**Four-axis palletizing arm, 10 kg at 1500 mm**

**Who and why**
- Packing plants that stack cartons on pallets by hand. They run the arms themselves over two shifts and pay for every repair.
- Volume: 300 a year.

**What it must do**
- Carry 10 kg at the tool flange, gripper included, out to 1500 mm from the swivel axis.
- Keep the load level everywhere, and turn it half a turn either way.
- Swing 180° with full load in 2 s or less.
- Return to a taught place within 1 mm.
- Hold its load when power fails.
- If control is lost at full speed, stop itself, and need only cheap parts before it works again.

**What it must fit**
- Plinth: four M16 anchors on a 310 mm square. Fixed parts stay within 450 mm wide and 650 mm long, without cable plugs.
- Tool face: ISO 9409-1-50-4-M6, with 6 mm air and an eight-pole M12 socket near it.
- Supply: 230 V from a separate cabinet, 4150 W of rated motor power at most.
- Mass: 200 kg at most, for the plants' own hoists.

**Surroundings**
- Indoors, 0 to 40 °C, carton dust, some spilt liquid.

**Service**
- Any motor changed within an hour with hand tools. Grease changed with the arm bolted down.

**Cost**
- 7,000 dollars to build, without cabinet.

**Maker**
- A machine-building shop working in small batches. It can't finish gear teeth after hardening. Bores over 95 mm can be milled, but hold a close fit only after an extra honing step.

---

**What 10 kg at 1500 mm asks**

An emergency stop from 3.3 m/s in 0.15 s is 22 m/s²; normal ramps take 0.4 s. With gravity that makes 320 N down at the flange, or 220 N fore and aft. Those are my tool loads.

I split the reach into 120 mm from swivel to shoulder, 670 to the elbow, 643 to the wrist and 85 to the flange. The sum is 18 mm over, because the lower arm never lies quite level. The arm weighs more than its load, so I budget 5 kg for the wrist and 12.5 kg for the forearm with its drive.

**Keeping the carton level**

A fifth motor at the wrist could hold the flange level. With a 400 W motor and its reducer it would add 2.9 kg at 1.30 m from the shoulder, or 37 N m. It would also bring rated power to 4550 W, over the limit, and cost another drive. Two tie rods and a bell crank do the same by geometry, so I take them.

The rear rod runs parallel to the lower arm, on pins 215 mm from shoulder and elbow. The upper rod runs parallel to the forearm, on pins 176 mm from elbow and wrist. The upper rod has its shortest lever, 62 mm, with the forearm 20° above level. The tool loads make 320 × 0.085 + 220 × 0.082 = 45 N m about the wrist. With the wrist's own mass, sped up alike, that is about 0.9 kN in the rod. A load whose centre hangs 150 mm below the flange adds 220 × 0.15 = 33 N m, so I design the upper rod's joints for 1.5 kN. The rear rod has longer levers, and 1 kN covers it. A rod of 20 × 2 mm stainless tube, 670 mm between its pins, buckles near 20 kN. Left and right threads at its ends let the fitter set the level.

The rods lie within the lower arm's thickness, which keeps the crank close to the elbow. The price shows with the arm 77° forward: the rear rod's edge passes 110 mm from the shoulder axis, and the hub's radius is 107.5. A run-on of 1° would bring them together, so the hub has a groove for the rod.

**Four drives**

The elbow motor and its reducer could stand at the shoulder and work through another lever and rod. That would take 8 kg off the elbow and 51 N m off the shoulder, but add pivots to maintain. The shoulder can afford the load, so the motor stays at the elbow.

- Swivel: a 1.5 kW servo, 4.8 N m, through a 20:75 gear pair and a 32.54:1 hollow cycloidal reducer. That gives 147°/s and 465 N m rated, 1200 peak. Full speed in 0.4 s needs about 335.
- Shoulder: the same servo on a 121:1 reducer, 412 N m rated, 1029 peak. Wrist and payload take 15 × 9.81 × 1.30 = 191 N m; the links bring this to about 350. I estimate 680 with acceleration.
- Elbow: 750 W and 121:1, 167 N m rated, 412 peak. It holds about 118 N m and needs an estimated 245 when accelerating.
- Flange: 400 W and a 50:1 strain wave unit, 25 N m. A 10 kg carton of 400 × 300 mm needs 3.3 N m to reach 360°/s in 0.4 s.

The figures with acceleration are to be confirmed on the first arm. Every motor has a brake. The reducers' own output bearings carry the links, so shoulder and elbow are one-sided and need no fork or second bearing.

A swivel motor in line with its reducer would block the cables' way. I set it 95 mm aside and lead the loom through the middle. The turn of 170° each way twists 0.41 m of free loom by 415° a metre; the chosen cables bear 900.

The swivel gears stay as hardened, with 0.2 mm of backlash. At the 75 mm pitch radius, behind 32.54:1, that is 0.12 mm at full reach. Ground teeth would have to be bought in for little gain.

**Castings, and bores the shop can't bore**

At 300 a year, sand castings need only patterns and core boxes. Welded boxes would cost more labour, and die-casting tools wouldn't pay. The 200 kg limit allows a grey iron base and a ductile iron turret. The turret carries a shoulder stop, so it should yield before it breaks. Lower arm, forearm, crank and wrist are A356 aluminium, because their weight loads the drives. The lower arm's waist is about 125 by 73 mm with 7 mm walls; the shoulder's peak torque puts about 12 MPa in it.

Only the turret's two reducer seats, 182 and 160 mm, are honed. The 160 seat also centres the shoulder motor's adapter. The carrier seats are milled 0.08 mm over size and only guide. Screw friction carries the torque: six M14 at the shoulder, tightened to 115 N m, give about 41 kN each and hold 1.9 kN m. A diamond pin clocks each carrier, since a round dowel would fight the pilot.

**When control is lost**

Swivel, shoulder and elbow each stop between their own two links, so the stop's force doesn't pass through the rods. They feel only the jerk of wrist and load, but in a crash that exceeds the 22 m/s² I designed for: the elbow, stopped from 148°/s within 3.9°, slows the wrist at 2.58² / (2 × 0.068) × 0.643 = 31 m/s² on average. The swivel's lug meets a 22 mm S355 pin. Peak torque presses on it with 1200 / 0.197 = 6.1 kN; it yields near 9. A full-speed run-on bends it, and it is then replaced. Shoulder and elbow meet polyurethane buffers 1° beyond their ranges.

The forearm's slope has no hard stop. A switch trips at 22° above and 77° below level. The brakes may need 12° more, and the upper rod's dead centre is at 40.5°. At 22 + 12 = 34° that rod's lever is down to 176 × sin 6.5° = 20 mm, so the moment behind my 1.5 kN would put 4.6 kN in it. Rods, pins and crank have to be worked out for this and for the crash before release.

**Building and repairing it**

The turret, with its swivel reducer, goes onto the base first. Then come the loom, the swivel motor, the shoulder drive, the lower arm, the forearm, the crank and the rods with anchor and wrist. Connector box, hood and covers close it. Conduit fittings are split, so they close round a loom that already has its plugs.

Hood and shoulder cover open two motors; the other two stand in the open. The shoulder and elbow motors draw out with their input gears. The flange's motor is held by a screw behind the tool flange, which has to come off first. The three cycloidal drives each have a grease inlet and outlet within reach. The encoder battery has its own lid.

Lip seals and O-rings keep grease in and dust out, and two drains empty the swivel's rim. The acetal cable guide loses most of its press at 0 °C, so washers also hold it. The connector box stands behind the base; at the side it would break the 450 mm width.

**Against the brief**

- Payload: the drives' ratings cover 10 kg; to be tested.
- Reach: met. At 77° forward with the forearm 2° below level the flange reaches 120 + 652.8 + 642.6 + 85 = 1500 mm. Links that add up to 1500 would reach only 1482, and more lean would bring the rod closer to the hub. So forearm and upper rod are 643 mm long, not 625, which adds about 3 N m at the shoulder.
- Level load: met by the parallel links; the rods measure 670 and 643 mm between pins, as their links do. Half a turn: met, 360° each way.
- Swing: met by calculation, 180 / 147 + 0.4 = 1.6 s.
- Return within 1 mm: to be tested. The gear pair takes 0.12; the reducers add theirs.
- Holding without power: brakes fitted; to be tested at full load.
- Lost control: missed. In a full-speed shoulder crash I estimate 185 MPa in the notch of the lower arm's stop tab, where A356-T6 yields near 165. The tab may take a local set, and the reducers reach their momentary limits. All need inspection afterwards. The tab's root must be thickened until it stays below yield, even with the motor driving. In a driven backward run-on the turret's column leaves only about 4 mm under that root, so tab and column have to be reshaped together. Softer buffers can't spare the reducers: driven forward, the lower arm runs an estimated 5.5° into its block, and rod and crank are clear for only 6°. Driven backward, it runs an estimated 5.3° into its buffer. In a groove 12 mm deep the rear rod would then just touch the elbow hub, so the groove is 15 mm deep. The recess behind it is 134 mm wide and leaves 7 mm of metal; 148 mm would leave 2. Only the controller keeps the wrist off turret and floor. A separate safety monitor must cut the drives in time for that, and early enough that the links reach their buffers slowly and spare the reducers; its trip points have to be worked out.
- Plinth: met, 372 by 545 mm, on the 310 square.
- Tool face: threads, recess, dowel hole and the standard's outside of 63 mm met. Air and socket: fitted, but on the forearm, nearly 0.3 m behind the flange's axis; the buyer has yet to say whether that is near enough.
- Supply: met, 1500 + 1500 + 750 + 400 = 4150 W at 230 V.
- Mass: estimated at 150 to 165 kg; to be weighed.
- Temperature, dust, liquid and two-shift life: to be tested.
- Motor change within an hour: to be timed. The links must be propped first, since the brakes sit in the motors. A two-leg sling from the plant's hoist, on a lifting eye above the elbow (the model has only its M10 thread) and round the forearm's tip, does that in any pose. Grease change on the bolted arm: met at the three cycloidal drives; the flange's drive has no grease plugs, but once tool flange, end screw and six case screws are out, it comes off the wrist from below to be packed afresh.
- Cost: not costed. Tie rods, unground gears, sand castings and few honed bores serve it.

The model you see next has neither the thicker tab root nor the safety monitor. I won't release it until both are settled and rods, pins and crank are worked out for the higher loads.

design.py (build123d, millimetres) builds the pieces and their assembly, and ends with product, the parts list, where each made piece names the folder of its shop programs. Its other words: bodies: what moves as one, the first standing still; joins: how the copies of a body hold; joints: a tree, each at 0 in the pose drawn; loops: pins that close a linkage; couples: gears, screws, belts and cables; cables: drawn only; order: each copy with the way it comes from, and how far; show: about six seconds of the product at work; stands: false if it is held, hung or bolted down; mounted: what a wall, door or bench holds; yearly: how many are made in a year; spec: the ratings, loads, sizes and flows of such a product; drives: what moves each axis; tools: tool points with their payload; unit: two parts of one bought reducer or screw. Part 1 of 5:

FILE: design.py
"""Four-axis palletizing arm, 10 kg at 1500 mm: swivel J1, shoulder J2, elbow J3 and a flange J4 that two tie rods keep level."""
import functools
import math
from typing import NamedTuple

from build123d import *


# The arm's own frame: x forward, y along the shoulder's axis toward its motor, z up, origin on the floor under J1.
ROBOT = Rot(0, 0, -90)


def polar(radius, angle, about=(0, 0)):
    return (about[0] + radius * math.cos(math.radians(angle)), about[1] + radius * math.sin(math.radians(angle)))


def ring(circle, count, start=0, about=(0, 0)):
    return [polar(circle / 2, start + 360 * k / count, about) for k in range(count)]


def corners(a, b, about=(0, 0)):
    return [(about[0] + i * a / 2, about[1] + j * b / 2) for i, j in ((1, 1), (-1, 1), (-1, -1), (1, -1))]


# ---- Axes and links
SHOULDER_X, SHOULDER_Z = 120, 420
ARM_LENGTH, FOREARM_LENGTH = 670, 643
WRIST_REACH, WRIST_DROP = 85, 82  # wrist pivot to the flange's face
DROOP = 3  # the forearm stands so far below level
JOINT_Y, JOINT_GAP = -63, 1  # the plane in which the lower arm meets turret and forearm
ROD_Y = -114  # the plane of both tie rods
REAR_PIN = polar(215, 159)  # from J2 to the anchor's pin, and from J3 to the crank's
FRONT_PIN = polar(176, 40.5)  # from J3 to the crank's pin, and from the wrist pivot to the horn's
J2 = (SHOULDER_X, SHOULDER_Z)
J3 = (SHOULDER_X, SHOULDER_Z + ARM_LENGTH)
PIVOT = polar(FOREARM_LENGTH, -DROOP, J3)
J1_RANGE, J2_RANGE, J3_RANGE, FOREARM_RANGE = (-170, 170), (-40, 77), (-52, 78), (-75, 20)  # the last counts from level

# ---- Shop sizes
DRAFT, STOCK, LEAD, PLAY = 1.1, 3, 0.5, 0.02  # draft, machining stock, lead-in chamfer, play of a pilot
GUIDE = 0.08  # a milled seat that only guides a reducer is so much over size (F8); screws and a dowel hold it, and no gear's centre depends on it
DRILL_POINT, GRIP = 140, 0.04  # a drill's point, and the interference of a ring pressed into aluminium
REAM_STOCK, REAM_ROOM = 0.25, 1  # the drill is so much smaller than the reamer, and goes so much deeper
PITCH = {3: 0.5, 4: 0.7, 5: 0.8, 6: 1, 8: 1.25, 10: 1.5, 12: 1.75, 14: 2, 16: 2}
CLEAR = {3: 3.4, 4: 4.5, 5: 5.5, 6: 6.6, 8: 9, 10: 11, 14: 15.5}
HEAD = {3: 5.5, 4: 7, 5: 8.5, 6: 10, 8: 13, 10: 16, 14: 21}  # ISO 4762
KEY = {3: 2.5, 4: 3, 5: 4, 6: 5, 8: 6, 10: 8, 14: 12}
COUNTERBORE = {4: 8, 5: 9.5, 6: 11}
SUNK_HEAD = 6.72  # ISO 10642 M3
CORD, GROOVE_WIDTH, GROOVE_DEPTH = 2, 2.65, 1.55  # O-rings
SEAL_LEAD = (1.15, 2)  # 30 degrees, wide and deep, wherever an O-ring enters a bore
DOWEL, DOWEL_LENGTH, DOWEL_SEAT = 6, 16, 9  # each clocks a carrier
DIAMOND_PLAY, DIAMOND_LAND, DIAMOND_FLANK = 0.04, 0.25, 30  # a dowel beside a pilot is a diamond pin: its head's play, each land as a share of the diameter, and the flanks' angle
PLUG_THREAD, PLUG_PITCH, PLUG_COLLAR, PLUG_LENGTH = 10, 1, 14, 8  # DIN 908 M10x1


# ---- Bought drives
class Motor(NamedTuple):
    side: float
    diagonal: float
    pilot: float
    circle: float
    screw: int
    flange: float
    shaft: float
    shaft_length: float
    key: float
    end_screw: int
    stator: float  # each section's end, behind the flange's face
    brake: float
    length: float
    socket: tuple = (12, 16, 16)  # height, width and length of each plug


BIG_MOTOR = Motor(110, 145, 95, 130, 8, 12, 19, 55, 6, 6, 125, 165, 195)  # J1 and J2, 1.5 kW
ELBOW_MOTOR = Motor(80, 104, 70, 90, 6, 8, 19, 35, 6, 6, 100, 142, 160)  # 750 W
WRIST_MOTOR = Motor(60, 80, 50, 70, 5, 7, 14, 30, 5, 5, 72, 104, 126, (8, 12, 14))  # 400 W
PILOT_HEIGHT, COLLAR = 3, 4


class Reducer(NamedTuple):
    flange: float
    body: float
    flange_from: float  # heights above the output face
    flange_to: float
    length: float
    carrier: float
    bore: float
    case_holes: list
    case_screw: int
    output_holes: list
    output_screw: int
    output_thread: float
    cranks: list
    dowel: tuple
    pinion: float  # the input's pitch circle
    ratio: float


def two_rows(middle, outer, rise):
    return [(s * x, z) for s in (1, -1) for x, z in ((outer, rise), (middle, 0), (outer, -rise))]


J1_REDUCER = Reducer(222, 182, 22, 46, 68, 150, 64, ring(204, 12, 15), 8, [polar(59, a + b) for a in (30, 150, 270) for b in (-22, 0, 22)], 10, 20, ring(104, 3, 90), polar(67, 41), 63, 32.54)
J2_REDUCER = Reducer(190, 160, 26, 50, 76, 130, 37, ring(175, 16, 11.25), 8, two_rows(46, 43, 30), 14, 24, ring(72, 2, 90), (30, 50), 22, 121)
J3_REDUCER = Reducer(145, 124, 20, 40, 65, 98, 32, ring(135, 16, 11.25), 6, two_rows(36, 33, 22), 10, 17, ring(56, 2, 90), (-23, -36), 20, 121)
CASE_SETBACK, CARRIER_SEAT, CASE_END, RUNNING = 7, 4, 2, 0.1  # the case ends behind the output face, and short of the carrier's far end
J2_INPUT_HUB, J3_INPUT_HUB, HUB_NOSE, SEAL_WIDTH = 35, 30, (1.5, 3), 7  # the nose leads the seal's lip on, to DIN 3760
J4_RATIO, J4_FLANGE, J4_BODY, J4_PILOT, J4_OUTPUT = 50, 97, 74, 72, 54  # housed strain wave unit, size 20
J4_SEAT_Z, J4_FLANGE_Z, J4_CASE_Z, J4_OUTPUT_Z, J4_MOTOR_Z = -30, -40, -67, -70, -8  # from the wrist pivot
J4_CASE_HOLES, J4_OUTPUT_HOLES, J4_OUTPUT_BORE = ring(85, 6, 30), ring(42, 8, 22.5), 20
J4_DOWEL, J4_DOWEL_AT, J4_DOWEL_LENGTH, J4_DOWEL_SEAT = 4, (-21, 0), 14, 6  # it clocks the tool flange
J4_TICK = 0.5  # the depth of J4's zero marks, on the far side

# ---- Stops
# J2 and J3 meet polyurethane 1 degree past each end of their ranges, each between its own two castings, so that rods, crank and anchor take none of it.
# A run-on with 10 kg at full reach and speed, rotor included, with the motor off (and with it still at its peak torque):
#   J2 forward, 153 J on the block, 2.6 kN/mm: 4.4 (5.5) degrees, 30 (38) kN. Rod and crank are clear to 84 degrees.
#   J2 back, 96 J on a buffer, 1.8 kN/mm: 3.8 (5.3) degrees, 19 (27) kN. The rod is clear to -46.8.
#   J3, 32 J on a buffer: 3.9 (5.4) degrees, 12 (17) kN.
J2_STOPS, J3_STOPS = ((low - 1, high + 1) for low, high in (J2_RANGE, J3_RANGE))
BUFFER, BUFFER_HEIGHT, BUFFER_STUD, BUFFER_STUD_LENGTH = 30, 20, 8, 12
BLOCK_BUFFER, BLOCK_PLATE, BLOCK_SCREWS = (50, 30, 30), 4, [(-14, 0), (14, 0)]  # length, width and height; its steel plate
TAB_REACH, TAB_FACES, TAB_Y, TAB_RING, TAB_FLARE = 179, (-41, -15), (-99, -65), 14, (-148, (-70, -85))  # behind the shoulder hub, which is thickened under it
J2_BUFFER_AT, TAB_SWEEP = (-160, -81), 187  # x and y on the tab, and the radius that is kept free for it
STOP_LUG_Y, STOP_LUG_RADII, STOP_LUG_RIB = -96, (85, 123, 193), 10  # the turret's lug: its foot, its toe's inner end and its top; the rib along that
STOP_LUG_THICK, STOP_LUG_HEEL, STOP_LUG_SLANT = (34, 29, 20), (60, 37), 54  # ahead of its face at those radii; behind it at foot and top; the angle of its back
J3_BUFFER_AT, ELBOW_TAB, ELBOW_TAB_Y, ELBOW_TAB_SPREAD = (102, -77), (89, 118), (-90, -58, -10), 44  # the forearm's tab reaches over the elbow hub: its radii; its end, and where it tapers
ELBOW_LUG, ELBOW_LUG_Y, ELBOW_LUG_THICK = 116, (-65, -94, -116), (14, 46)  # over and under that hub: their reach; their sides and foot; their tip and root
ROD_GROOVE, ROD_GROOVE_X, ROD_GROOVE_LONG = 24, (-99, -82), 300  # in the back of both hubs; the rear rod's axis where it comes nearest to each
EYE_DIMPLE, EYE_DIMPLE_AT = 44, (-83, 198)  # in the arm's back, for that rod's lower eye
# The level switch, in the forearm's tip, runs off a cam on the wrist 2 degrees past each end of FOREARM_RANGE, and stops all axes.
# From full speed the brakes take 12 degrees more; the upper rod's dead centre lies at 40.5.
LEVEL_TRIPS = (FOREARM_RANGE[0] - 2, FOREARM_RANGE[1] + 2)
SWITCH, SWITCH_LENGTH, SWITCH_RADIUS, SWITCH_BOSS_Y, SWITCH_GAP, LEVEL_CAM, LEVEL_CAM_Y = 8, 30, 42, 37, 1.5, 48, (46, 52)  # M8x1

# ---- Base
FOOT, FOOT_CORNER, FOOT_UNDER, FOOT_TOP, FOOT_PAD = 372, 28, 8, 30, 80
ANCHOR_BOLTS, ANCHOR_HOLE, ANCHOR_FACE = corners(310, 310), 18, 30  # M16 floor anchors
FLOOR_DOWELS = [(-155, -124), (155, 124)]  # from below
DRUM, DRUM_TOP, BASE_WALL = 355, 178, 8
NECK_WIDTH, NECK_END, NECK_TOP, NECK_FLARE = 154, -256, 149, 26
DECK_UNDER, DECK_TOP, DECK_BOSS, BOLT_FACE_Z, J1_OUTPUT_Z = 86, 102, 172, 84, 102
FLOOR_OPENING, FLOOR_PLATE, FLOOR_PLATE_Z, FLOOR_SCREWS = 296, 326, 10, ring(312, 6, 30)
TUNNEL_WIDTH, TUNNEL_HEIGHT, TUNNEL_Z = 110, 96, 78
BOX_SCREWS = corners(130, 112, (0, TUNNEL_Z))
FIXTURE_HOLES = ring(250, 6)  # through the deck, for the milling fixture's bolts; sealed set screws then close them
DRAIN, DRAINS = 8, [(x, DECK_TOP + 3.5) for x in (-28, 28)]  # what enters at the rim leaves through the drum's far side
FLOOR_WEEP = (100, 0)  # in the floor plate
TUNNEL_FLOOR, TUNNEL_WALL_Y = 17, NECK_WIDTH / 2 - BASE_WALL - 2
LOOM_SLEEVE, HARNESS_CLAMP_AT, HARNESS_CLAMP_BOSS = 25, (-215, 50), 8  # x and z on the tunnel's far wall, through which it is screwed
# The stop pin holds J1's peak torque, 6.1 kN, and yields at 9. A run-on at full speed and reach, 173 J, bends it by 10 mm at about 18 kN; it is then replaced.
STOP_X, STOP_Z, STOP_PIN, STOP_HEIGHT, STOP_SEAT, STOP_COLLAR = -197, 152, 22, 46, 56, (30, 3)
STOP_BOSS, STOP_KEEPER, KEEPER_WASHER = 52, (STOP_X - 21, 0), (6.4, 18, 1.6)  # a washer holds the collar down
BASE_EARTH_X, BASE_EARTH = STOP_X - STOP_BOSS / 2 - 2, (0, 108)  # on the back of that boss
J1_DRAIN, J1_DRAIN_Z = (0, 70), 93  # the J1 grease leaves under a planet wheel, and runs through a rib to the drum's far side
J1_ZERO_Y, FAR_RIB = 179, 32  # the face of that side's plug and of J1's zero plates
SLEEVE, SLEEVE_BORE, SLEEVE_PILOT, SLEEVE_FLANGE, SLEEVE_TOP, SLEEVE_SCREWS = 45, 38, 56, 88, 232, ring(74, 4, 45)
SLEEVE_NOSE = (1.75, 5)  # it leads the seal's lip on, to DIN 3760
LOOM_GUIDE, LOOM_GUIDE_SEAT, LOOM_GUIDE_RIM, LOOM_GUIDE_BORE, LOOM_GUIDE_MOUTH = 48, 16, (60, 4), 33, 52  # the bell mouth under the sleeve
SLEEVE_WASHER = (5.5, 18, 2)  # ISO 7094, under the sleeve's screws; they reach under the bell mouth's rim and keep it in

# ---- Connector box
BOX_WIDTH, BOX_HEIGHT, BOX_DEPTH, BOX_WALL, BOX_CORNER = 229, 148, 70, 5, 9
BOX_Z = 76
LID_SCREWS = corners(208, 126)
SHEET, LID_SHEET = 2, 4
CONNECTORS, CONNECTOR_CUTOUT, CONNECTOR_HOLES = [(54, 0), (0, 0)], (36, 86), (32, 103)  # size 16B housings
BOARD, BOARD_AT, BOARD_HOLES, BOARD_PLUG, STANDOFF = (70, 62), (-68, 10), corners(62, 54), (8, -20), 10
BATTERY_HATCH, BATTERY_LID, BATTERY_SCREWS = (76, 68), (82, 88), corners(60, 78)  # the board comes out on a lid of its own
AIR_INLET, EARTH_STUD, BULKHEAD = (-40, -46), (-76, -46), 14
BOX_EARTH, BOX_EARTH_Z = (88, -24), 54

# ---- Turret
RIM, RIM_UNDER, RIM_TOP, DISC, DISC_TOP, DISC_ROUND = 367, 181, 194, 348, 230, 11
LUG_REACH, LUG_WIDTH = 203, 32
BARREL, BARREL_END, BARREL_BORE = 218, 149, 194
LOBE_ANGLE, LOBE, LOBE_BLEND = 252, 88, 30
LOBE_AT = polar(116, LOBE_ANGLE)
NECK_ROWS = [(222, 82, 128), (250, 83, 129), (278, 90, 136), (306, 112, 156), (334, 148, 183)]  # height, front edge at the sides and in the middle
BLOCK_Y, BLOCK_REAR, BLOCK_FRONT, HOUSING_TOP, HOUSING, TURRET_WALL = -112, -100, 33, 335, 340, 8
BLOCK_PAD, BLOCK_RIB, BLOCK_RIB_Y = (100, 88), 16, -119  # the gland's pad, and the rib ahead of it
COLUMN_FRONT, COLUMN_Y, COLUMN_TOP, COLUMN_ROUND = 90, -92, (272, 292), 22  # between block and neck; the notch in its top is J2's backward stop
GLAND_AT, GLAND_PORT = (-44, 277), 40
GLAND_FLANGE, GLAND_THICK, GLAND_HUB, GLAND_HEIGHT, GLAND_SCREWS = 88, 6, 46, 28, ring(74, 4)
J1_PLUG_Z, J1_PLUG_Y = 209, -182
J1_MOTOR_ANGLE, MODULE, PINION_TEETH, WHEEL_TEETH = 150, 2, 20, 75
J1_MOTOR_AT = polar(MODULE * (PINION_TEETH + WHEEL_TEETH) / 2, J1_MOTOR_ANGLE)
J1_MOTOR_Z, WELL, WELL_BORE, HOOD_Z = 236, 176, 152, 338
EARTH_BOND = polar(65, J1_MOTOR_ANGLE + 90, J1_MOTOR_AT)  # the turret's earth screw
BRACKET_WIDTH, BRACKET_FOOT, BRACKET_HOLES, BRACKET_CLAMP_Z = 22, (39.5, 58), [(34, 23), (34, -23)], 34  # from J1 toward its motor
J1_SEAT_Z = J1_OUTPUT_Z + J1_REDUCER.flange_to
REDUCER_RING, GEAR_ROOM, GEAR_ROOM_TOP, TURRET_FLOOR = 226, 192, 214, 226
WHEEL_Z, WHEEL_WIDTH, WHEEL_SCREWS, WHEEL_PILOT, WHEEL_BORE = 182, 16, ring(78, 6), 58, 50
# The teeth stay as hardened. Growth, ovality and the centre distance take up to 0.14 of the backlash; all of it is 0.12 mm at the flange, at full reach.
BACKLASH = 0.2  # half comes off each gear, in place of ground teeth
PINION_Z, PINION_WIDTH, PINION_HUB, KEYWAY_DEPTH = 180, 20, 32, 2.8
PINION_WASHER = (6.6, 22, 4)  # it spans the pinion's bore, and draws it against the shaft's collar
PINION_ROOM, PINION_FLOOR, PINION_SUMP = 52, 174, (28, 167)  # the sump's diameter and floor clear the pinion's screw
J1_BEARING, J1_BEARING_Z, J1_FLOAT, J1_SEAL = (60, 78, 10), 204, 0.5, (45, 62, 8)  # the outer ring floats in its seat
HOOD_SCREWS, HOOD_BORE, HOOD_HEIGHT, HOOD_ROUND = ring(164, 4, 105), 148, 102, 12
ADAPTER_SEAT_Y, J2_MOTOR_Y, J2_ADAPTER, J2_ADAPTER_SCREWS = -18, 2, 188, ring(175, 8)
J2_OUTLET, J2_OUTLET_Z = (SHOULDER_X, -33), SHOULDER_Z + BARREL / 2 - 4  # the grease leaves behind the reducer, by a plug sunk in the barrel's top
COVER_SCREWS = [polar(101.5, 0), polar(101.5, 120), polar(155, LOBE_ANGLE)]
COVER_SIDE, COVER_DEPTH, COVER_TOP, COVER_LOBE, COVER_WALL, COVER_EAR, COVER_FLUTE = 46, 82, 178, 34, 4.5, 8, 24
ZERO_PAD, ZERO_PLATE, ZERO_HOLES, ZERO_SHEET = (18, 36), (13, 25), 16, 1.5
J2_ZERO_X, J3_ZERO_X = 112, 89

# ---- Rod anchor
ANCHOR_THICK, ANCHOR_SCREWS, ANCHOR_DOWELS = 18, [(-125, 254), (-125, 286), (-125, 318)], [(-125, 270), (-125, 302)]
ANCHOR_FOOT, ANCHOR_FRONT, ANCHOR_HEEL, ANCHOR_BELLY = 238, -107, -143, (-155, 390)

# ---- Lower arm
ARM_HUB, ELBOW_HUB, ARM_FLANK, ARM_EDGE, ARM_WALL = 215, 170, 1700, 10, 7
ARM_OUTER, ARM_INNER, ARM_CROWN = (-199, 285, 1330), (-126, 350, 1000), 600  # each face's furthest y, its height and the radius of its bow
J2_RECESS, J2_RECESS_TIP, J2_FLOOR_Y, J2_HEADS_Y, J2_SKIRT = 192, (106, 30), -128, -142, 196
J3_RECESS, J3_RECESS_TIP, J3_FLOOR_Y, J3_HEADS_Y, J3_SKIRT = 134, (-77, 41), -122, -129, 152
J2_OUTPUT_Y, J3_OUTPUT_Y = JOINT_Y - J2_REDUCER.flange_to, JOINT_Y - J3_REDUCER.flange_to
RECESS_BLEND = 6
J2_PLUG, J3_PLUG = (0, -40), (15, -40)
HUB_WASHER, ELBOW_WASHER = (15, 24, 2.5), (10.5, 18, 1.6)  # ISO 7092, under the carrier screws' heads, which would crush the casting
CLAMP_BOSSES, CLAMP_BOSS, CLAMP_Y, CLAMP_FOOT_Y = corners(51, 330, (0, 338)), 18, (-196, -201), (-180, -193)
CLAMP_HOLES, CLAMP_HOLES_Y = [(31, 150), (-31, 150)], -190
FLUTE, FLUTE_DEPTH, FLUTE_Z = 90, 4, 330  # the shallow flute down the outer face
PORT_Z, PORT_Y, PORT_BOSS = 520, -104, 40  # the elbow's conduit starts here, on the inner face
ARM_CLAMP_Z, ARM_CLAMP_Y, ARM_CLAMP_GRIP = 200, -134, 18  # the shoulder's conduit ends here, inside
ARM_EARTH, ARM_EARTH_Y = (0, 114), -114  # inside the inner wall

# ---- Forearm
FOREARM_ROWS = [(20, 78, -58, 38), (123, 62, -46, 38), (226, 53, -43, 38), (329, 45, -40.5, 37), (432, 38, -38, 36), (535, 31, -36, 35), (638, 25, -34, 34)]  # x, half depth, both sides
FOREARM_EDGE, FOREARM_BLEND, FOREARM_WALL, FOREARM_FAR, FOREARM_WELL = 11, 4, 5.5, 42, 152
TIP, TIP_WIDTH, AXLE, AXLE_COLLAR, COLLAR_NOSE = 54, 72, 20, 25, (1.25, 2.5)
J3_ADAPTER_Y, J3_MOTOR_Y, J3_ADAPTER_SCREWS = -50, -8, ring(138, 4)  # the reducer's case stands out of the forearm's flange, and centres the adapter
J3_ADAPTER, J3_ADAPTER_RIM, J3_ADAPTER_BODY, J3_ADAPTER_ROOM = 148, 20, 128, (112, 16)
J3_VENT, J3_EARTH = polar(50, -90), polar(58, -25)  # in the adapter, above and ahead of the motor
LIFT_BOSS, CLIP_BOSSES = (30, 95, 20), [(165, 61), (360, 46), (545, 33)]
WINDOWS, WINDOW, WINDOW_PAD, WINDOW_Y = [(161, 0), (463, 0)], (88, 36), (120, 50), 40
WINDOW_SCREWS = corners(106, 36)
ROOT_FITTING, ROOT_GRIP, FITTING_ANGLE, TIP_SOCKET, TIP_AIR, TIP_FITTING = 26, -26, 220, -28, 0, 28  # along the window plates
FITTING_PITCH, FITTING_HEIGHT, FITTING_REACH, SOCKET_THREAD = 1.5, 32, 46, 16


class Conduit(NamedTuple):
    """Slit corrugated conduit, with the thread of its two-part fittings and the flats of their nuts."""

    outside: float
    bore: float
    thread: int
    nut: float


ARM_CONDUIT, WRIST_CONDUIT = Conduit(21, 17, 25, 30), Conduit(15.8, 12, 20, 24)  # nominal widths 17 and 12


# ---- Bell crank and wrist
CRANK_OUTER, CRANK_INNER, CRANK_HUB, CRANK_FACE, CRANK_BACK, CRANK_POCKET = -182, -159, 68, -185, -145, 4.5
CRANK_WEB, CRANK_PARTING = -173, -177.5
CRANK_RELIEFS = [((-118, -12), 190, CRANK_WEB), ((-165, -8), 134, CRANK_PARTING)]  # the lower arm swings through the first, and its edge into the second when J2 runs on
CRANK_SAG, CRANK_RIB = (12, 12, 5), 70  # how hollow its rear, upper and front edges are, and the radius of its rib
PIN_BOSS, PIN_FLANGE, PIN_FLANGE_THICK, PIN_SHOULDER, PIN_PILOT, PIN_SCREWS = 45, 43, 10, 2.5, 16, ring(32, 4)
CRANK_CAP, CRANK_CAP_SCREWS, WRIST_CAP, WRIST_CAP_SCREWS, CAP_THICK = 62, ring(54, 4), 53, ring(44.5, 4), 3
CIRCLIP, CIRCLIP_BORE, CIRCLIP_GROOVE = 1.75, 41, (49.5, 1.85)  # a ring without lugs, in a DIN 472 47 groove, backs each of the crank's cups
CAGE_ROOM = 3  # what a 32005 needs behind its cup
CRANK_SHOULDER_Y, STUB_FLANGE, STUB_THICK, STUB_PILOT, STUB_SCREWS = -156.5, 52, 11, 20, ring(40, 6)
WRIST, WRIST_WALL, WRIST_UNDER, WRIST_BOSS, CHEEK, CHEEK_FACE, CHEEK_GAP, HORN_BACK = 128, 8, -16, 99, 56, 70, 39, -58
WRIST_RIM = [(-47, 114), (-42, 90), (-29, 57), (-9, 29), (14, 19)]  # y and height of the front wall's edge
AXLE_SHOULDER, AXLE_FLAT, WRIST_SEAL_Y, LOCK_NUT = 53, (9, 14), 44, (38, 7)
WRIST_CIRCLIP, WRIST_GROOVE = 1.5, (37, 1.6)  # DIN 472 35, on which each seal stops
SHIM, SEALING_RING = (30, 0.5), 0.3  # shims on the cups, clear of the cages, set the wrist's bearings; the sheet of the crank's sealing ring
WRIST_EARTH = (63, 38)
CLIP_AT, CLIP_Y, CLIP_ANGLE, CLIP_SEAT, CLIP_BAND, CLIP_EAR = (42, 2), 88, -10, 14, 1.5, 7  # the wrist's conduit hangs in a clip on the far wall, and runs across the pivot's cap
LEAD_CLIP, LEAD_CLIP_AHEAD = 9, 20  # a second one, in line with it, grips the J4 leads themselves
TOOL_FLANGE, TOOL_CIRCLE, TOOL_PILOT, TOOL_DOWEL = 63, 50, 31.5, 6  # ISO 9409-1-50-4-M6

# ---- Tie rods, with female rod ends M16
ROD, ROD_WALL, ROD_THREAD, ROD_FLATS = 20, 2, 16, 17
EYE, EYE_WIDTH, BALL, BALL_WIDTH, EYE_REACH, EYE_THREAD, EYE_SHANK, JAM_NUT = 38, 15, 28.58, 21, 64, 28, 22, 8
STUD_GAP, STUD_BODY, STUD_THREAD, STUD_SPIGOT, STUD_FLATS = 13, 32, 36, 20, 16
PIN_SEAT = BALL_WIDTH / 2 + PIN_SHOULDER + PIN_FLANGE_THICK  # from the rod's plane to the face that carries its pin


class Taper(NamedTuple):
    bore: float
    outside: float
    width: float
    cone: float
    cup: float
    rollers: int


CRANK_BEARING, WRIST_BEARING = Taper(25, 47, 15, 15, 11.5, 19), Taper(15, 35, 11.75, 11, 10, 14)  # 32005 and 30202


# ======== Features that many pieces share
WAYS = {"+X": (1, 0, 0), "-X": (-1, 0, 0), "+Y": (0, 1, 0), "-Y": (0, -1, 0), "+Z": (0, 0, 1), "-Z": (0, 0, -1)}
UP, DOWN = (Align.CENTER, Align.CENTER, Align.MIN), (Align.CENTER, Align.CENTER, Align.MAX)


class Cut(NamedTuple):
    """A machined feature. It opens toward way; its mouth lies at level on that axis, at the points given on the other two."""

    kind: str  # face, pad, bore, seat, lead, seal_seat, honed_seat, seal_lead, groove, drill, counterbore, ream, tap, sink or tick
    name: str
    way: str
    level: float
    points: list
    size: object  # a diameter; a pad's width and height
    depth: float = 0
    over: float = 0  # metal that stands above the mouth
    cored: float = 0  # the opening that is there already
    through: bool = False
    pitch: float = 0
    turn: float = 0  # all this is turned about Y, from +x toward +z,
    about: tuple = (0, 0)  # and its origin then set at this x and z


LEADS = {"seat": (LEAD, LEAD), "lead": (LEAD, LEAD), "seal_seat": SEAL_LEAD, "honed_seat": SEAL_LEAD, "seal_lead": SEAL_LEAD}


def spot(way, level, point):
    a, b = point
    return {"X": (level, a, b), "Y": (a, level, b), "Z": (a, b, level)}[way[1]]


def places(way, level, points):
    """A location at each point, its z along way."""
    return [Location(Plane(spot(way, level, p), x_dir=(0, 1, 0) if way[1] == "X" else (1, 0, 0), z_dir=WAYS[way])) for p in points]


def mouths(cut):
    return [Pos(cut.about[0], 0, cut.about[1]) * Rot(0, -cut.turn, 0) * place for place in places(cut.way, cut.level, cut.points)]


def shifted(points, by, turn=0):
    c, s = polar(1, turn)
    return [(by[0] + a * c - b * s, by[1] + a * s + b * c) for a, b in points]


def core_hole(cut):
    """A tapped hole's pitch, tap drill and drilled depth."""
    pitch = cut.pitch or PITCH[cut.size]
    return pitch, round((cut.size - pitch) * 10 + 0.01) / 10, cut.depth + (0 if cut.through else 3 * pitch)


def drill_point(d):
    return d / 2 / math.tan(math.radians(DRILL_POINT / 2))


def turned(*outline):
    """The solid that an outline of (radius, z) sweeps about Z."""
    with BuildPart(mode=Mode.PRIVATE) as solid:
        revolve(Plane.XZ * outline_of(*outline), Axis.Z)
    return solid.part


def cutter(cut):
    """What one such feature takes away, with its mouth on z = 0."""
    top = cut.over + 0.01
    if cut.kind == "pad":
        with BuildPart(mode=Mode.PRIVATE) as pad:
            with BuildSketch(Plane.XY.offset(-cut.depth)):
                RectangleRounded(*cut.size, 5)
            extrude(amount=cut.depth + top)
        return pad.part
    r, end = cut.size / 2, -cut.depth
    if cut.kind == "tick":  # a V along the piece's Z, as long as its size
        return Box(cut.depth * math.sqrt(2), cut.size, cut.depth * math.sqrt(2), rotation=(0, 45, 0), mode=Mode.PRIVATE)
    if cut.kind == "tap":
        _, drill, deep = core_hole(cut)
        below = [(0, end)] if cut.through else [(drill / 2, end), (drill / 2, -deep), (0, -deep - drill_point(drill))]
        return turned((0, top), (r, top), (r, end), *below)
    if cut.kind == "sink":
        return turned((0, top), (r, top), (r, 0), (0, -r))
    if cut.kind in LEADS:
        wide, deep = LEADS[cut.kind]
        return turned((0, top), (r + wide, top), (r + wide, 0), (r, -deep), (r, min(end, -deep - LEAD)), (0, min(end, -deep - LEAD)))
    if cut.kind == "ream" and not cut.through:
        drill = round(cut.size) - REAM_STOCK
        return turned((0, top), (r, top), (r, end), (drill / 2, end), (drill / 2, end - REAM_ROOM), (0, end - REAM_ROOM - drill_point(drill)))
    pointed = cut.kind == "drill" and not cut.through
    return turned((0, top), (r, top), (r, end), (0, end - pointed * drill_point(cut.size)))


def machine(cuts):
    """Cuts the features into the part that is being built."""
    for cut in cuts:
        tool = cutter(cut)
        with Locations(*mouths(cut)):
            add(tool, mode=Mode.SUBTRACT)


def drafted(sketch, way, start, end, angle=DRAFT):
    """A sketch, drawn on the other two axes, extruded along an axis from start to end, and narrowing by the draft as it goes."""
    solids = []
    for face in sketch.faces():
        face = face if face.normal_at().Z > 0 else -face
        solid = Solid.extrude_taper(face, (0, 0, abs(end - start)), angle) if angle else Solid.extrude(face, (0, 0, abs(end - start)))
        plane = {"X": Plane.YZ, "Y": Plane.XZ, "Z": Plane.XY}[way]
        if (end > start) == (way == "Y"):
            solid = solid.mirror(Plane.XY)
        solids.append(solid.moved(Location(spot("+" + way, start, (0, 0))) * plane.location))
    return solids


def discs(diameter, *points):
    with BuildSketch(mode=Mode.PRIVATE) as sketch:
        with Locations(*(points or [(0, 0)])):
            Circle(diameter / 2)
    return sketch.sketch


def oblongs(width, height, radius, *points):
    with BuildSketch(mode=Mode.PRIVATE) as sketch:
        with Locations(*(points or [(0, 0)])):
            RectangleRounded(width, height, radius)
    return sketch.sketch


def outline_of(*points):
    """A polygon; a third number rounds that corner."""
    with BuildSketch(mode=Mode.PRIVATE) as sketch:
        Polygon(*[corner[:2] for corner in points], align=None)
        for *corner, radius in [corner for corner in points if len(corner) == 3]:
            fillet(sketch.vertices().sort_by_distance(tuple(corner))[0], radius)
    return sketch.sketch


def teardrop(a, a_size, b, b_size):
    """Two circles and the tangents between them."""
    heading = math.degrees(math.atan2(b[1] - a[1], b[0] - a[0]))
    spread = math.degrees(math.acos((a_size - b_size) / 2 / math.dist(a, b)))
    with BuildSketch(mode=Mode.PRIVATE) as sketch:
        with BuildLine():
            big = ThreePointArc(*[polar(a_size / 2, heading + t, a) for t in (spread, 180, -spread)])
            small = ThreePointArc(*[polar(b_size / 2, heading + t, b) for t in (-spread, 0, spread)])
            Line(big @ 1, small @ 0)
            Line(small @ 1, big @ 0)
        make_face()
    return sketch.sketch


def hollow_edge(a, a_size, b, b_size, radius):
    """The hollow arc that touches circle a and circle b, to the right of the way from a to b: its start, middle and end."""
    span, far_a, far_b = math.dist(a, b), radius + a_size / 2, radius + b_size / 2
    heading = math.degrees(math.atan2(b[1] - a[1], b[0] - a[0]) - math.acos((far_a**2 + span**2 - far_b**2) / (2 * far_a * span)))
    centre = Vector(polar(far_a, heading, a))
    toward = [(Vector(p) - centre).normalized() for p in (a, b)]
    return [centre + way.normalized() * radius for way in (toward[0], toward[0] + toward[1], toward[1])]


def webbed(circles, radii):
    """Circles (centre, diameter), listed anticlockwise, joined by hollow arcs."""
    edges = [hollow_edge(*a, *b, r) for a, b, r in zip(circles, circles[1:] + circles[:1], radii)]
    with BuildSketch(mode=Mode.PRIVATE) as sketch:
        with BuildLine():
            for before, after in zip(edges[-1:] + edges, edges):
                arc = ThreePointArc(*before)
                TangentArc(before[2], after[0], tangent=arc % 1)
        make_face()
    return sketch.sketch


def zero_pad(x, y, z, way):
    """The pad of a zero plate, which begins at y and runs on in the way +1 or -1; the cutter's flank machines it."""
    long = ZERO_PLATE[0] + 1
    return [
        Cut("pad", "zero pad", "-Y" if way > 0 else "+Y", y + way * long, [(x + 6, z)], (12, ZERO_PAD[1] + 14), over=long + STOCK),
        Cut("tap", "zero plate screws", "+X", x, zero_screws(y, way, z), 3, 6),
    ]


def zero_screws(y, way, z):
    return [(y + way * (ZERO_PLATE[0] + 1) / 2, z + s * ZERO_HOLES / 2) for s in (1, -1)]


def earth_hole(way, level, point):
    return [Cut("counterbore", "earth screw seat", way, level, [point], 13, over=2), Cut("tap", "earth screw", way, level, [point], 5, 10)]


def dowel_hole(way, level, point, grip=PLAY):
    return Cut("ream", "carrier dowel", way, level, [point], DOWEL - grip, DOWEL_SEAT)


def pin_seat(way, level, at):
    return [
        Cut("seat", "pin pilot", way, level, [at], PIN_PILOT, 7),
        Cut("tap", "pin screws", way, level, shifted(PIN_SCREWS, at), 4, 12),
    ]


class Round(NamedTuple):
    """A turned piece about Z: its steps outside and inside, each (diameter, where it ends), upward from start; grooves are (start, width, root diameter)."""

    start: float
    outside: list
    inside: list = []
    grooves: list = []
    noses: dict = {}  # the outside edges at these heights have a longer lead-in, (wide, long)


def contour(start, steps, way=1, noses={}):
    """(radius, z) upward along the steps, with a lead-in on every edge that stands out; way is -1 in a bore."""
    points, sizes = [], [None] + [d for d, _ in steps] + [None]
    for k, (d, end) in enumerate(steps):
        low, high = (d > 0 and (other is None or way * (d - other) >= 4 * LEAD) for other in (sizes[k], sizes[k + 2]))
        first, last = (noses.get(z, (LEAD, LEAD)) for z in (start, end))
        points += [(d / 2 - way * first[0], start), (d / 2, start + first[1])] if low else [(d / 2, start)]
        points += [(d / 2, end - last[1]), (d / 2 - way * last[0], end)] if high else [(d / 2, end)]
        start = end
    return points


def revolved(piece):
    inside = contour(piece.start, piece.inside or [(0, piece.outside[-1][1])], -1)
    with BuildPart(mode=Mode.PRIVATE) as solid:
        with BuildSketch(Plane.XZ):
            Polygon(*contour(piece.start, piece.outside, 1, piece.noses), *inside[::-1], align=None)
            for start, width, root in piece.grooves:
                with Locations((root / 2, start)):
                    Rectangle(GROOVE_DEPTH + 1, width, align=Align.MIN, mode=Mode.SUBTRACT)
        revolve(axis=Axis.Z)
    return solid.part


def o_ring_groove(middle, diameter):
    return (middle - GROOVE_WIDTH / 2, GROOVE_WIDTH, diameter - 2 * GROOVE_DEPTH)


def sunk_screws(name, way, level, points, size, thick, sunk):
    """Clearance holes through thick, counterbored for cap screws."""
    return [Cut("drill", name, way, level, points, CLEAR[size], thick, through=True), Cut("counterbore", name + ", heads", way, level, points, COUNTERBORE[size], sunk)]


def plug_hole(name, way, level, point, thick):
    """A grease plug's thread, and its passage through thick."""
    return [Cut("drill", name + ", passage", way, level, [point], PLUG_THREAD - PLUG_PITCH, thick, through=True), Cut("tap", name, way, level, [point], PLUG_THREAD, PLUG_LENGTH + 3, pitch=PLUG_PITCH)]


def hexagon(flats, start, end):
    with BuildPart(mode=Mode.PRIVATE) as solid:
        with BuildSketch(Plane.XY.offset(start)):
            RegularPolygon(flats / 2, 6, major_radius=False)
        extrude(amount=end - start)
    return solid.part


def tube(outside, inside, start, end):
    return turned((inside / 2, start), (outside / 2, start), (outside / 2, end), (inside / 2, end))

# ======== Base
@functools.cache
def base_body():
    with BuildPart() as body:
        add(drafted(oblongs(FOOT, FOOT, FOOT_CORNER), "Z", FOOT_UNDER, FOOT_TOP, 2))
        fillet(body.edges().group_by(Axis.Z)[-1], 3)
        add(turned((0, FOOT_UNDER), (DRUM / 2, FOOT_UNDER), (DRUM / 2 - (DRUM_TOP - FOOT_UNDER) * math.tan(math.radians(DRAFT)), DRUM_TOP), (0, DRUM_TOP)))
        with BuildSketch(mode=Mode.PRIVATE) as neck_plan:
            Circle(DRUM / 2 - 0.5)
            Rectangle(-NECK_END + 2 * STOCK, NECK_WIDTH, align=(Align.MAX, Align.CENTER))
            flare = [(NECK_END - 2 * STOCK, BOX_WIDTH / 2 - 1), (NECK_END + 2, BOX_WIDTH / 2 - 1), (NECK_END + NECK_FLARE, NECK_WIDTH / 2 - 1)]
            Polygon(*[(x, -y) for x, y in flare], *flare[::-1], align=None)
            fillet([v for v in neck_plan.vertices() if v.X > NECK_END + 4 and abs(v.Y) > 1], 14)
        add(drafted(neck_plan.sketch, "Z", FOOT_UNDER, NECK_TOP))
        add(turned((0, FOOT_TOP - 0.5), (DRUM / 2 + 5, FOOT_TOP - 0.5), (DRUM / 2 - 0.3, FOOT_TOP + 0.3, 4), (DRUM / 2 - 1.2, FOOT_TOP + 6), (0, FOOT_TOP + 6)))  # blend
        add(drafted(oblongs(STOP_BOSS, STOP_BOSS - 8, 12, (STOP_X - 8, 0)), "Z", NECK_TOP - 1, STOP_Z + STOCK, 5))
        add(drafted(oblongs(FAR_RIB + 6, 24, 4, (0, J1_ZERO_Y - 7)), "Z", FOOT_TOP - 2, DRUM_TOP - 0.5))
        with BuildSketch(mode=Mode.PRIVATE) as pads:
            with Locations(*corners(FOOT, FOOT)):
                RectangleRounded(2 * FOOT_PAD, 2 * FOOT_PAD, 8)
            RectangleRounded(FOOT, FOOT, FOOT_CORNER, mode=Mode.INTERSECT)
        add(drafted(pads.sketch, "Z", FOOT_UNDER, -STOCK, 2))
        bore, deck, top = DRUM / 2 - BASE_WALL - 3, J1_OUTPUT_Z + CARRIER_SEAT + STOCK, DRUM_TOP + 1
        add(turned((0, top), (bore, top), (bore - 2, DECK_TOP, 6), (DECK_BOSS / 2 + 4, DECK_TOP, 5), (DECK_BOSS / 2, deck), (0, deck)), mode=Mode.SUBTRACT)
        add(drafted(oblongs(FAR_RIB - 8, bore - DECK_BOSS / 2 + 12, 3, (0, (bore + DECK_BOSS / 2) / 2 - 2)), "Z", DECK_TOP - 1, J1_DRAIN_Z + 10, 20))  # over the grease passage
    return body.part


@functools.cache
def base_room():
    """The cable room under the deck, and the tunnel to the connector box."""
    wall, boss, under = DRUM / 2 - BASE_WALL - 2, J1_REDUCER.carrier / 2, BOLT_FACE_Z - STOCK
    with BuildPart() as room:
        add(turned((0, -20), (FLOOR_OPENING / 2, -20), (FLOOR_OPENING / 2, FOOT_TOP - 8), (wall, FOOT_TOP + 4, 6), (wall, DECK_UNDER, 6), (boss + 8, DECK_UNDER, 6), (boss, under),
                   (SLEEVE_PILOT / 2 - STOCK, under), (SLEEVE_PILOT / 2 - STOCK, DECK_TOP + 20), (0, DECK_TOP + 20)))
        add(drafted(oblongs(TUNNEL_WIDTH, TUNNEL_HEIGHT, 12, (0, TUNNEL_Z)), "X", NECK_END - 20, NECK_END + 24, 0))
        with BuildPart() as tunnel:
            add(drafted(oblongs(2 * TUNNEL_WALL_Y, 2 * (TUNNEL_Z - TUNNEL_FLOOR), 8, (0, TUNNEL_Z)), "X", NECK_END + 20, -FLOOR_OPENING / 2 + 20, 0))
            add(drafted(discs(DRUM - 4), "Z", DECK_UNDER, DRUM_TOP, 0), mode=Mode.SUBTRACT)
            add(drafted(oblongs(STOP_BOSS + 16, STOP_BOSS, 12, (BASE_EARTH_X - 2 + STOP_BOSS / 2 + 8, 0)), "Z", DECK_UNDER, DRUM_TOP, 0), mode=Mode.SUBTRACT)
        add(drafted(oblongs(FAR_RIB - 10, 20, 6, (0, J1_DRAIN_Z + 1)), "Y", boss - 8, DRUM / 2, 0), mode=Mode.SUBTRACT)  # under the grease passage
    return room.part


J1_ZERO_Z = (DRUM_TOP - 0.5 - ZERO_PLATE[0] / 2, RIM_UNDER + ZERO_PLATE[0] / 2)  # on the drum and on the rim


def j1_zero_holes(z):
    return Cut("tap", "J1 zero plate screws", "+Y", J1_ZERO_Y, [(s * ZERO_HOLES / 2, z) for s in (1, -1)], 3, 6)


J1_PASSAGE = Cut("drill", "grease passage", "+Y", J1_ZERO_Y, [(0, J1_DRAIN_Z)], PLUG_THREAD - PLUG_PITCH, J1_ZERO_Y - J1_DRAIN[1] - 2)
FIXTURE_CUT = Cut("tap", "fixture holes", "+Z", DECK_TOP, FIXTURE_HOLES, 8, DECK_TOP - DECK_UNDER, through=True)

BASE_CUTS = [
    Cut("pad", "corner pads", "-Z", 0, corners(FOOT - FOOT_PAD, FOOT - FOOT_PAD), (FOOT_PAD + 12, FOOT_PAD + 12), over=STOCK),
    Cut("bore", "floor plate recess", "-Z", 0, [(0, 0)], FLOOR_PLATE + 4, FLOOR_PLATE_Z, cored=FLOOR_OPENING),
    Cut("face", "bolt face", "-Z", BOLT_FACE_Z, [(0, 0)], J1_REDUCER.carrier + 12, over=STOCK, cored=SLEEVE_PILOT - 2 * STOCK),
    Cut("drill", "anchor holes", "-Z", 0, ANCHOR_BOLTS, ANCHOR_HOLE, FOOT_TOP, through=True),
    Cut("ream", "floor dowels", "-Z", 0, FLOOR_DOWELS, 8, 16),
    Cut("tap", "floor plate screws", "-Z", FLOOR_PLATE_Z, FLOOR_SCREWS, 5, 10),
    Cut("tap", "sleeve screws", "-Z", BOLT_FACE_Z, SLEEVE_SCREWS, 5, 11),
    Cut("seal_lead", "sleeve pilot", "-Z", BOLT_FACE_Z, [(0, 0)], SLEEVE_PILOT),
    Cut("face", "deck", "+Z", J1_OUTPUT_Z + CARRIER_SEAT, [(0, 0)], DECK_BOSS + 10, over=STOCK, cored=SLEEVE_PILOT - 2 * STOCK),
    Cut("seat", "carrier seat", "+Z", J1_OUTPUT_Z + CARRIER_SEAT, [(0, 0)], J1_REDUCER.carrier + GUIDE, CARRIER_SEAT, cored=SLEEVE_PILOT - 2 * STOCK),
    Cut("seat", "sleeve pilot", "+Z", J1_OUTPUT_Z, [(0, 0)], SLEEVE_PILOT, J1_OUTPUT_Z - BOLT_FACE_Z, cored=SLEEVE_PILOT - 2 * STOCK, through=True),
    Cut("pad", "stop pin boss", "+Z", STOP_Z, [(STOP_X - 8, 0)], (STOP_BOSS + 6, STOP_BOSS), over=STOCK),
    Cut("face", "anchor spot faces", "+Z", FOOT_TOP - 2, ANCHOR_BOLTS, ANCHOR_FACE, over=2),
    Cut("drill", "carrier screws", "+Z", J1_OUTPUT_Z, J1_REDUCER.output_holes, CLEAR[10], J1_OUTPUT_Z - BOLT_FACE_Z, through=True),
    dowel_hole("+Z", J1_OUTPUT_Z, J1_REDUCER.dowel, PLAY / 2),  # grey iron bears only a light press
    Cut("drill", "grease outlet", "+Z", J1_OUTPUT_Z, [J1_DRAIN], CLEAR[6], J1_OUTPUT_Z - J1_DRAIN_Z + 3),
    Cut("counterbore", "stop pin collar", "+Z", STOP_Z, [(STOP_X, 0)], STOP_COLLAR[0] + 1, STOP_COLLAR[1]),
    Cut("ream", "stop pin seat", "+Z", STOP_Z, [(STOP_X, 0)], STOP_PIN, STOP_Z - DECK_UNDER, through=True),
    Cut("lead", "stop pin seat", "+Z", STOP_Z - STOP_COLLAR[1], [(STOP_X, 0)], STOP_PIN),
    Cut("tap", "keeper screw", "+Z", STOP_Z, [STOP_KEEPER], 6, 12),
    Cut("pad", "box face", "-X", NECK_END, [(0, TUNNEL_Z)], (BOX_WIDTH + 8, NECK_TOP + 4), over=2 * STOCK),
    Cut("tap", "box screws", "-X", NECK_END, BOX_SCREWS, 6, 12),
    *earth_hole("-X", BASE_EARTH_X, BASE_EARTH),
    Cut("pad", "J1 zero flat", "+Y", J1_ZERO_Y, [(0, J1_ZERO_Z[0])], (FAR_RIB + 28, ZERO_PLATE[0] + 12), over=5),
    Cut("face", "grease plug face", "+Y", J1_ZERO_Y, [(0, J1_DRAIN_Z)], PLUG_COLLAR + 6, over=5),
    Cut("tap", "grease plug", "+Y", J1_ZERO_Y, [(0, J1_DRAIN_Z)], PLUG_THREAD, PLUG_LENGTH + 3, pitch=PLUG_PITCH),
    j1_zero_holes(J1_ZERO_Z[0]),
    Cut("drill", "drains", "+Y", DRUM / 2 - 3, DRAINS, DRAIN, 2 * BASE_WALL + 2),
    *sunk_screws("harness clamp screw", "+Y", NECK_WIDTH / 2, [HARNESS_CLAMP_AT], 6, NECK_WIDTH / 2 - TUNNEL_WALL_Y, 2),
]


def make_base():
    with BuildPart() as base:
        add(base_body())
        add(base_room(), mode=Mode.SUBTRACT)
        machine([FIXTURE_CUT, *BASE_CUTS, J1_PASSAGE])
    return base.part


# ======== Connector box: its open side lies on z = 0, its face on the base at z = BOX_DEPTH
@functools.cache
def box_body():
    with BuildPart() as body:
        add(drafted(oblongs(BOX_WIDTH, BOX_HEIGHT, BOX_CORNER), "Z", -2, BOX_DEPTH + 2))
    return body.part


@functools.cache
def box_room():
    with BuildPart() as room:
        add(drafted(oblongs(BOX_WIDTH - 2 * BOX_WALL, BOX_HEIGHT - 2 * BOX_WALL, 5), "Z", -2, BOX_DEPTH - BOX_WALL - 1))
        add(drafted(oblongs(38, 38, 7, *corners(BOX_WIDTH, BOX_HEIGHT)), "Z", BOX_DEPTH, -3), mode=Mode.SUBTRACT)  # posts for the plate's screws
        fillet(room.edges().group_by(Axis.Z)[-1], 3)
        add(drafted(discs(18, BOX_EARTH), "Z", BOX_DEPTH, BOX_EARTH_Z - 2, 5), mode=Mode.SUBTRACT)
        add(drafted(oblongs(TUNNEL_WIDTH, TUNNEL_HEIGHT, 12, (0, TUNNEL_Z - BOX_Z)), "Z", BOX_DEPTH - 8, BOX_DEPTH + 3, 3))
    return room.part


BOX_CUTS = [
    Cut("pad", "plate face", "-Z", 0, [(0, 0)], (BOX_WIDTH + 8, BOX_HEIGHT + 8), over=2),
    Cut("tap", "plate screws", "-Z", 0, LID_SCREWS, 5, 11),
    *earth_hole("-Z", BOX_EARTH_Z, BOX_EARTH),
    Cut("pad", "face on the base", "+Z", BOX_DEPTH, [(0, 0)], (BOX_WIDTH + 8, BOX_HEIGHT + 8), over=2),
    Cut("drill", "box screws", "+Z", BOX_DEPTH, shifted(BOX_SCREWS, (0, -BOX_Z)), CLEAR[6], BOX_WALL + 1, through=True),
]


def make_connector_box():
    with BuildPart() as box:
        add(box_body())
        add(box_room(), mode=Mode.SUBTRACT)
        machine(BOX_CUTS)
    return box.part


# ======== Turret
def barrel_end(barrel, lobe, blend=LOBE_BLEND):
    """The barrel with the lobe through which the J2 leads reach their motor, about J2."""
    return webbed([((0, 0), barrel), (LOBE_AT, lobe)], [blend] * 2)


def neck(wall):
    """The neck that flares from the disc up to the barrel."""
    near, far, rear = JOINT_Y + STOCK + wall, BARREL_END - STOCK - wall, 50 - 4 * wall
    with BuildPart(mode=Mode.PRIVATE) as solid:
        for z, side, middle in NECK_ROWS:
            with BuildSketch(Plane.XY.offset(z)):
                with BuildLine():
                    TangentArc((middle - wall, 0), (side - wall, near), tangent=polar(1, -92))
                    Polyline((side - wall, near), (rear, near), (rear, far), (side - wall, far))
                    TangentArc((middle - wall, 0), (side - wall, far), tangent=polar(1, 92))
                make_face()
        loft()
    return solid.part


ANCHOR_Y = ROD_Y + PIN_SEAT + ANCHOR_THICK
STOP_FACES = (TAB_FACES[0] - BUFFER_HEIGHT, TAB_FACES[1] + BLOCK_BUFFER[2])  # the notch, and the lug that carries the block
BLOCK_BUFFER_AT = (BLOCK_BUFFER[0] / 2 - TAB_REACH, J2_BUFFER_AT[1])
AT_STOPS = [Pos(J2) * Rot(0, 0, -angle) for angle in J2_STOPS]  # where the lower arm's outline stands at each stop


def tab_way(wall):
    """The notch behind the gland's wall, down which the arm's tab swings to the backward stop."""
    with BuildSketch(mode=Mode.PRIVATE) as way:
        Circle(TAB_SWEEP + wall)
        with Locations((0, STOP_FACES[0] - wall)):
            Rectangle(4 * TAB_SWEEP, 2 * TAB_SWEEP, align=(Align.CENTER, Align.MIN), mode=Mode.INTERSECT)
    return drafted(AT_STOPS[0] * way.sketch, "Y", JOINT_Y + STOCK + wall, TAB_Y[0] - STOCK - wall, 0)


def conduit_block():
    """With the gland's pad, the rib, and the column that joins it to the neck."""
    foot = RIM_TOP + 11
    with BuildPart(mode=Mode.PRIVATE) as block:
        add(drafted(outline_of((BLOCK_FRONT - 8, foot), (COLUMN_FRONT, foot), (COLUMN_FRONT, COLUMN_TOP[1]), (BLOCK_FRONT - 8, COLUMN_TOP[0])), "Y", JOINT_Y + 2 * STOCK, COLUMN_Y))
        fillet(block.edges().group_by(Axis.Y)[0].sort_by(Axis.X)[-1], COLUMN_ROUND)
        add(drafted(oblongs(BLOCK_FRONT - BLOCK_REAR + 4, HOUSING_TOP - foot - 1, 4, ((BLOCK_FRONT + BLOCK_REAR) / 2, (HOUSING_TOP + foot - 1) / 2)), "Y", 0, BLOCK_Y + 2))
        add(drafted(oblongs(BLOCK_RIB, HOUSING_TOP - foot - 8, 2, (BLOCK_FRONT - BLOCK_RIB / 2, (HOUSING_TOP + foot) / 2 - 2)), "Y", BLOCK_Y + 3, BLOCK_RIB_Y, 3))
        add(drafted(oblongs(*BLOCK_PAD, 4, (GLAND_AT[0] + 4, GLAND_AT[1])), "Y", BLOCK_Y + 3, BLOCK_Y - STOCK, 3))
        add(tab_way(0), mode=Mode.SUBTRACT)
    return block.part


def forward_lug():
    """J2's forward stop: a buttress on the barrel's top, and a ribbed toe that reaches from it over the arm's hub"""
    face, side, (foot, inner, top), slant = STOP_FACES[1], JOINT_Y + 1, STOP_LUG_RADII, math.tan(math.radians(STOP_LUG_SLANT))
    (base, root, crown), (low, high) = (face + thick for thick in STOP_LUG_THICK), (face - heel for heel in STOP_LUG_HEEL)

    def wedge(radius, back, heel):
        far = side + (back - heel - 6) / slant
        return Plane.YZ.offset(-radius) * outline_of((side, back), (side, heel), (far, heel), (far, heel + 6))

    def toe(radius, back):
        return Plane.YZ.offset(-radius) * outline_of((side, back), (STOP_LUG_Y, back - 4), (STOP_LUG_Y, face), (side - 3, face), (side, face - 3))

    with BuildPart(mode=Mode.PRIVATE) as lug:
        loft([wedge(foot, base, low), wedge(top, crown, high)], ruled=True)
        loft([toe(inner, root), toe(top, crown)], ruled=True)
        add(drafted(outline_of((side, face), (STOP_LUG_Y, face), (STOP_LUG_Y, face - 4), (side, high)), "X", STOP_LUG_RIB - top, -top, 0))
    return Pos(J2[0], 0, J2[1]) * Rot(0, J2_STOPS[1], 0) * lug.part


@functools.cache
def turret_body():
    with BuildPart() as body:
        with BuildSketch(Plane.XZ) as disc:
            Polygon((0, J1_SEAT_Z - STOCK), (REDUCER_RING / 2, J1_SEAT_Z - STOCK), (REDUCER_RING / 2, RIM_UNDER), (RIM / 2, RIM_UNDER), (RIM / 2, RIM_TOP - 1), (DISC / 2, RIM_TOP + 1),
                    (DISC / 2, DISC_TOP - 2), (80, DISC_TOP + 4), (0, DISC_TOP + 4), align=None)
            fillet([v for v in disc.vertices() if abs(v.Y - DISC_TOP + 2) < 0.1], DISC_ROUND)
            fillet([v for v in disc.vertices() if abs(v.Y - RIM_TOP) < 1.1], 3)
        revolve(axis=Axis.Z)
        add(drafted(discs(PINION_ROOM + 16, J1_MOTOR_AT), "Z", RIM_UNDER + 1, PINION_SUMP[1] - 5, 0))  # it closes the pinion's pocket
        add(neck(0))
        add(drafted(discs(BARREL, J2), "Y", 0, JOINT_Y - STOCK))
        add(drafted(Pos(J2) * barrel_end(BARREL, LOBE + 4), "Y", 0, BARREL_END + STOCK))
        with BuildPart() as housing:  # round the J1 motor and the harness
            with BuildSketch(Plane.XY.offset(RIM_TOP - 4)) as plan:
                with BuildLine():
                    back = RadiusArc((-HOUSING / 2, 0), (-math.sqrt(HOUSING**2 / 4 - (ANCHOR_Y + 2) ** 2), ANCHOR_Y + 2), -HOUSING / 2)
                    well = CenterArc(J1_MOTOR_AT, WELL / 2, 97, 81)
                    Polyline(back @ 1, (0, ANCHOR_Y + 2), (0, JOINT_Y + STOCK), (64, JOINT_Y + STOCK), (64, BARREL_END - STOCK), (0, BARREL_END - STOCK), well @ 0)
                    Line(well @ 1, back @ 0)
                make_face()
                fillet([v for v in plan.vertices() if min(math.dist((v.X, v.Y), (p.X, p.Y)) for p in (back @ 1, well @ 0)) < 0.1], 8)
            extrude(amount=HOUSING_TOP)
            roof = oblongs(2 * HOUSING, 2 * HOUSING_TOP, 5)
            add(drafted(roof, "Y", 0, 2 * JOINT_Y)[0].fuse(*drafted(roof, "Y", 0, BARREL_END)), mode=Mode.INTERSECT)
            add(tab_way(0), mode=Mode.SUBTRACT)
        fillet([e for e in body.edges().filter_by(GeomType.BSPLINE) if e.center().X > 65 and abs(e.center().Z - DISC_TOP) < 5], 5)  # the neck blends into disc and barrel
        fillet([e for e in body.edges().filter_by(GeomType.BSPLINE) if e.center().X > SHOULDER_X and 300 < e.center().Z < 330 and e.length > 30], 6)
        add([conduit_block(), forward_lug()])
        add(drafted(discs(WELL - 1, J1_MOTOR_AT), "Z", HOUSING_TOP - 6, HOOD_Z + STOCK, 0))
        add(drafted(oblongs(44, 92, 6, (-126, ANCHOR_SCREWS[1][1])), "Y", ANCHOR_Y + 12, ANCHOR_Y - STOCK, 2))
        lug = oblongs(60, RIM_TOP - RIM_UNDER + 3, 2, (LUG_REACH - 30, (RIM_TOP + RIM_UNDER) / 2 + 2.5))
        add(drafted(lug, "Y", 0, LUG_WIDTH / 2, 2) + drafted(lug, "Y", 0, -LUG_WIDTH / 2, 2))
        add(drafted(discs(26, (0, J1_PLUG_Z)), "Y", -DISC / 2 + 14, J1_PLUG_Y - 2, 5))
        add(drafted(oblongs(ZERO_PAD[0] + STOCK, ZERO_PAD[1], 3, (JOINT_Y + (ZERO_PAD[0] - STOCK) / 2, SHOULDER_Z)), "X", SHOULDER_X + 100, SHOULDER_X + J2_ZERO_X + 2, 0))
    return body.part


@functools.cache
def turret_lower_room():
    """Under the disc: the gear room, and the pocket round the reducer's ring."""
    bore, boss, skirt, under = J1_REDUCER.body / 2 - STOCK, J1_BEARING[1] / 2 + 10, DISC / 2 - TURRET_WALL, J1_SEAT_Z - 20
    with BuildPart() as room:
        add(turned((REDUCER_RING / 2 + 0.5, RIM_UNDER - 5), (skirt, RIM_UNDER - 5), (skirt, DISC_TOP - 11, 8), (REDUCER_RING / 2 - 6, DISC_TOP - 11, 10),
                   (REDUCER_RING / 2 - 6, RIM_UNDER + 8, 6), (REDUCER_RING / 2 + 0.5, RIM_UNDER + 1)))
        add(drafted(discs(WELL_BORE + 4, J1_MOTOR_AT), "Z", GEAR_ROOM_TOP, DISC_TOP, 0), mode=Mode.SUBTRACT)
        add(drafted(discs(PINION_ROOM + 16, J1_MOTOR_AT), "Z", J1_SEAT_Z, DISC_TOP, 0), mode=Mode.SUBTRACT)
        add(drafted(oblongs(18, 44, 8, (0, J1_PLUG_Z + 13)), "Y", -DISC / 2, 0, 0), mode=Mode.SUBTRACT)  # rib for the grease passage
        add(turned((0, under), (bore, under), (bore, WHEEL_Z - 6), (GEAR_ROOM / 2, WHEEL_Z + 4, 4), (GEAR_ROOM / 2, GEAR_ROOM_TOP, 4), (boss + 4, GEAR_ROOM_TOP, 4), (boss, J1_BEARING_Z - STOCK),
                   (25, J1_BEARING_Z - STOCK), (25, J1_MOTOR_Z + 10), (0, J1_MOTOR_Z + 10)))
        with Locations(J1_MOTOR_AT):
            add(turned((0, PINION_SUMP[1]), (PINION_SUMP[0] / 2 - 3, PINION_SUMP[1]), (PINION_SUMP[0] / 2 + 3, PINION_FLOOR + 1), (PINION_ROOM / 2, PINION_FLOOR + 2, 2), (PINION_ROOM / 2, J1_MOTOR_Z + 10), (0, J1_MOTOR_Z + 10)))
    return room.part
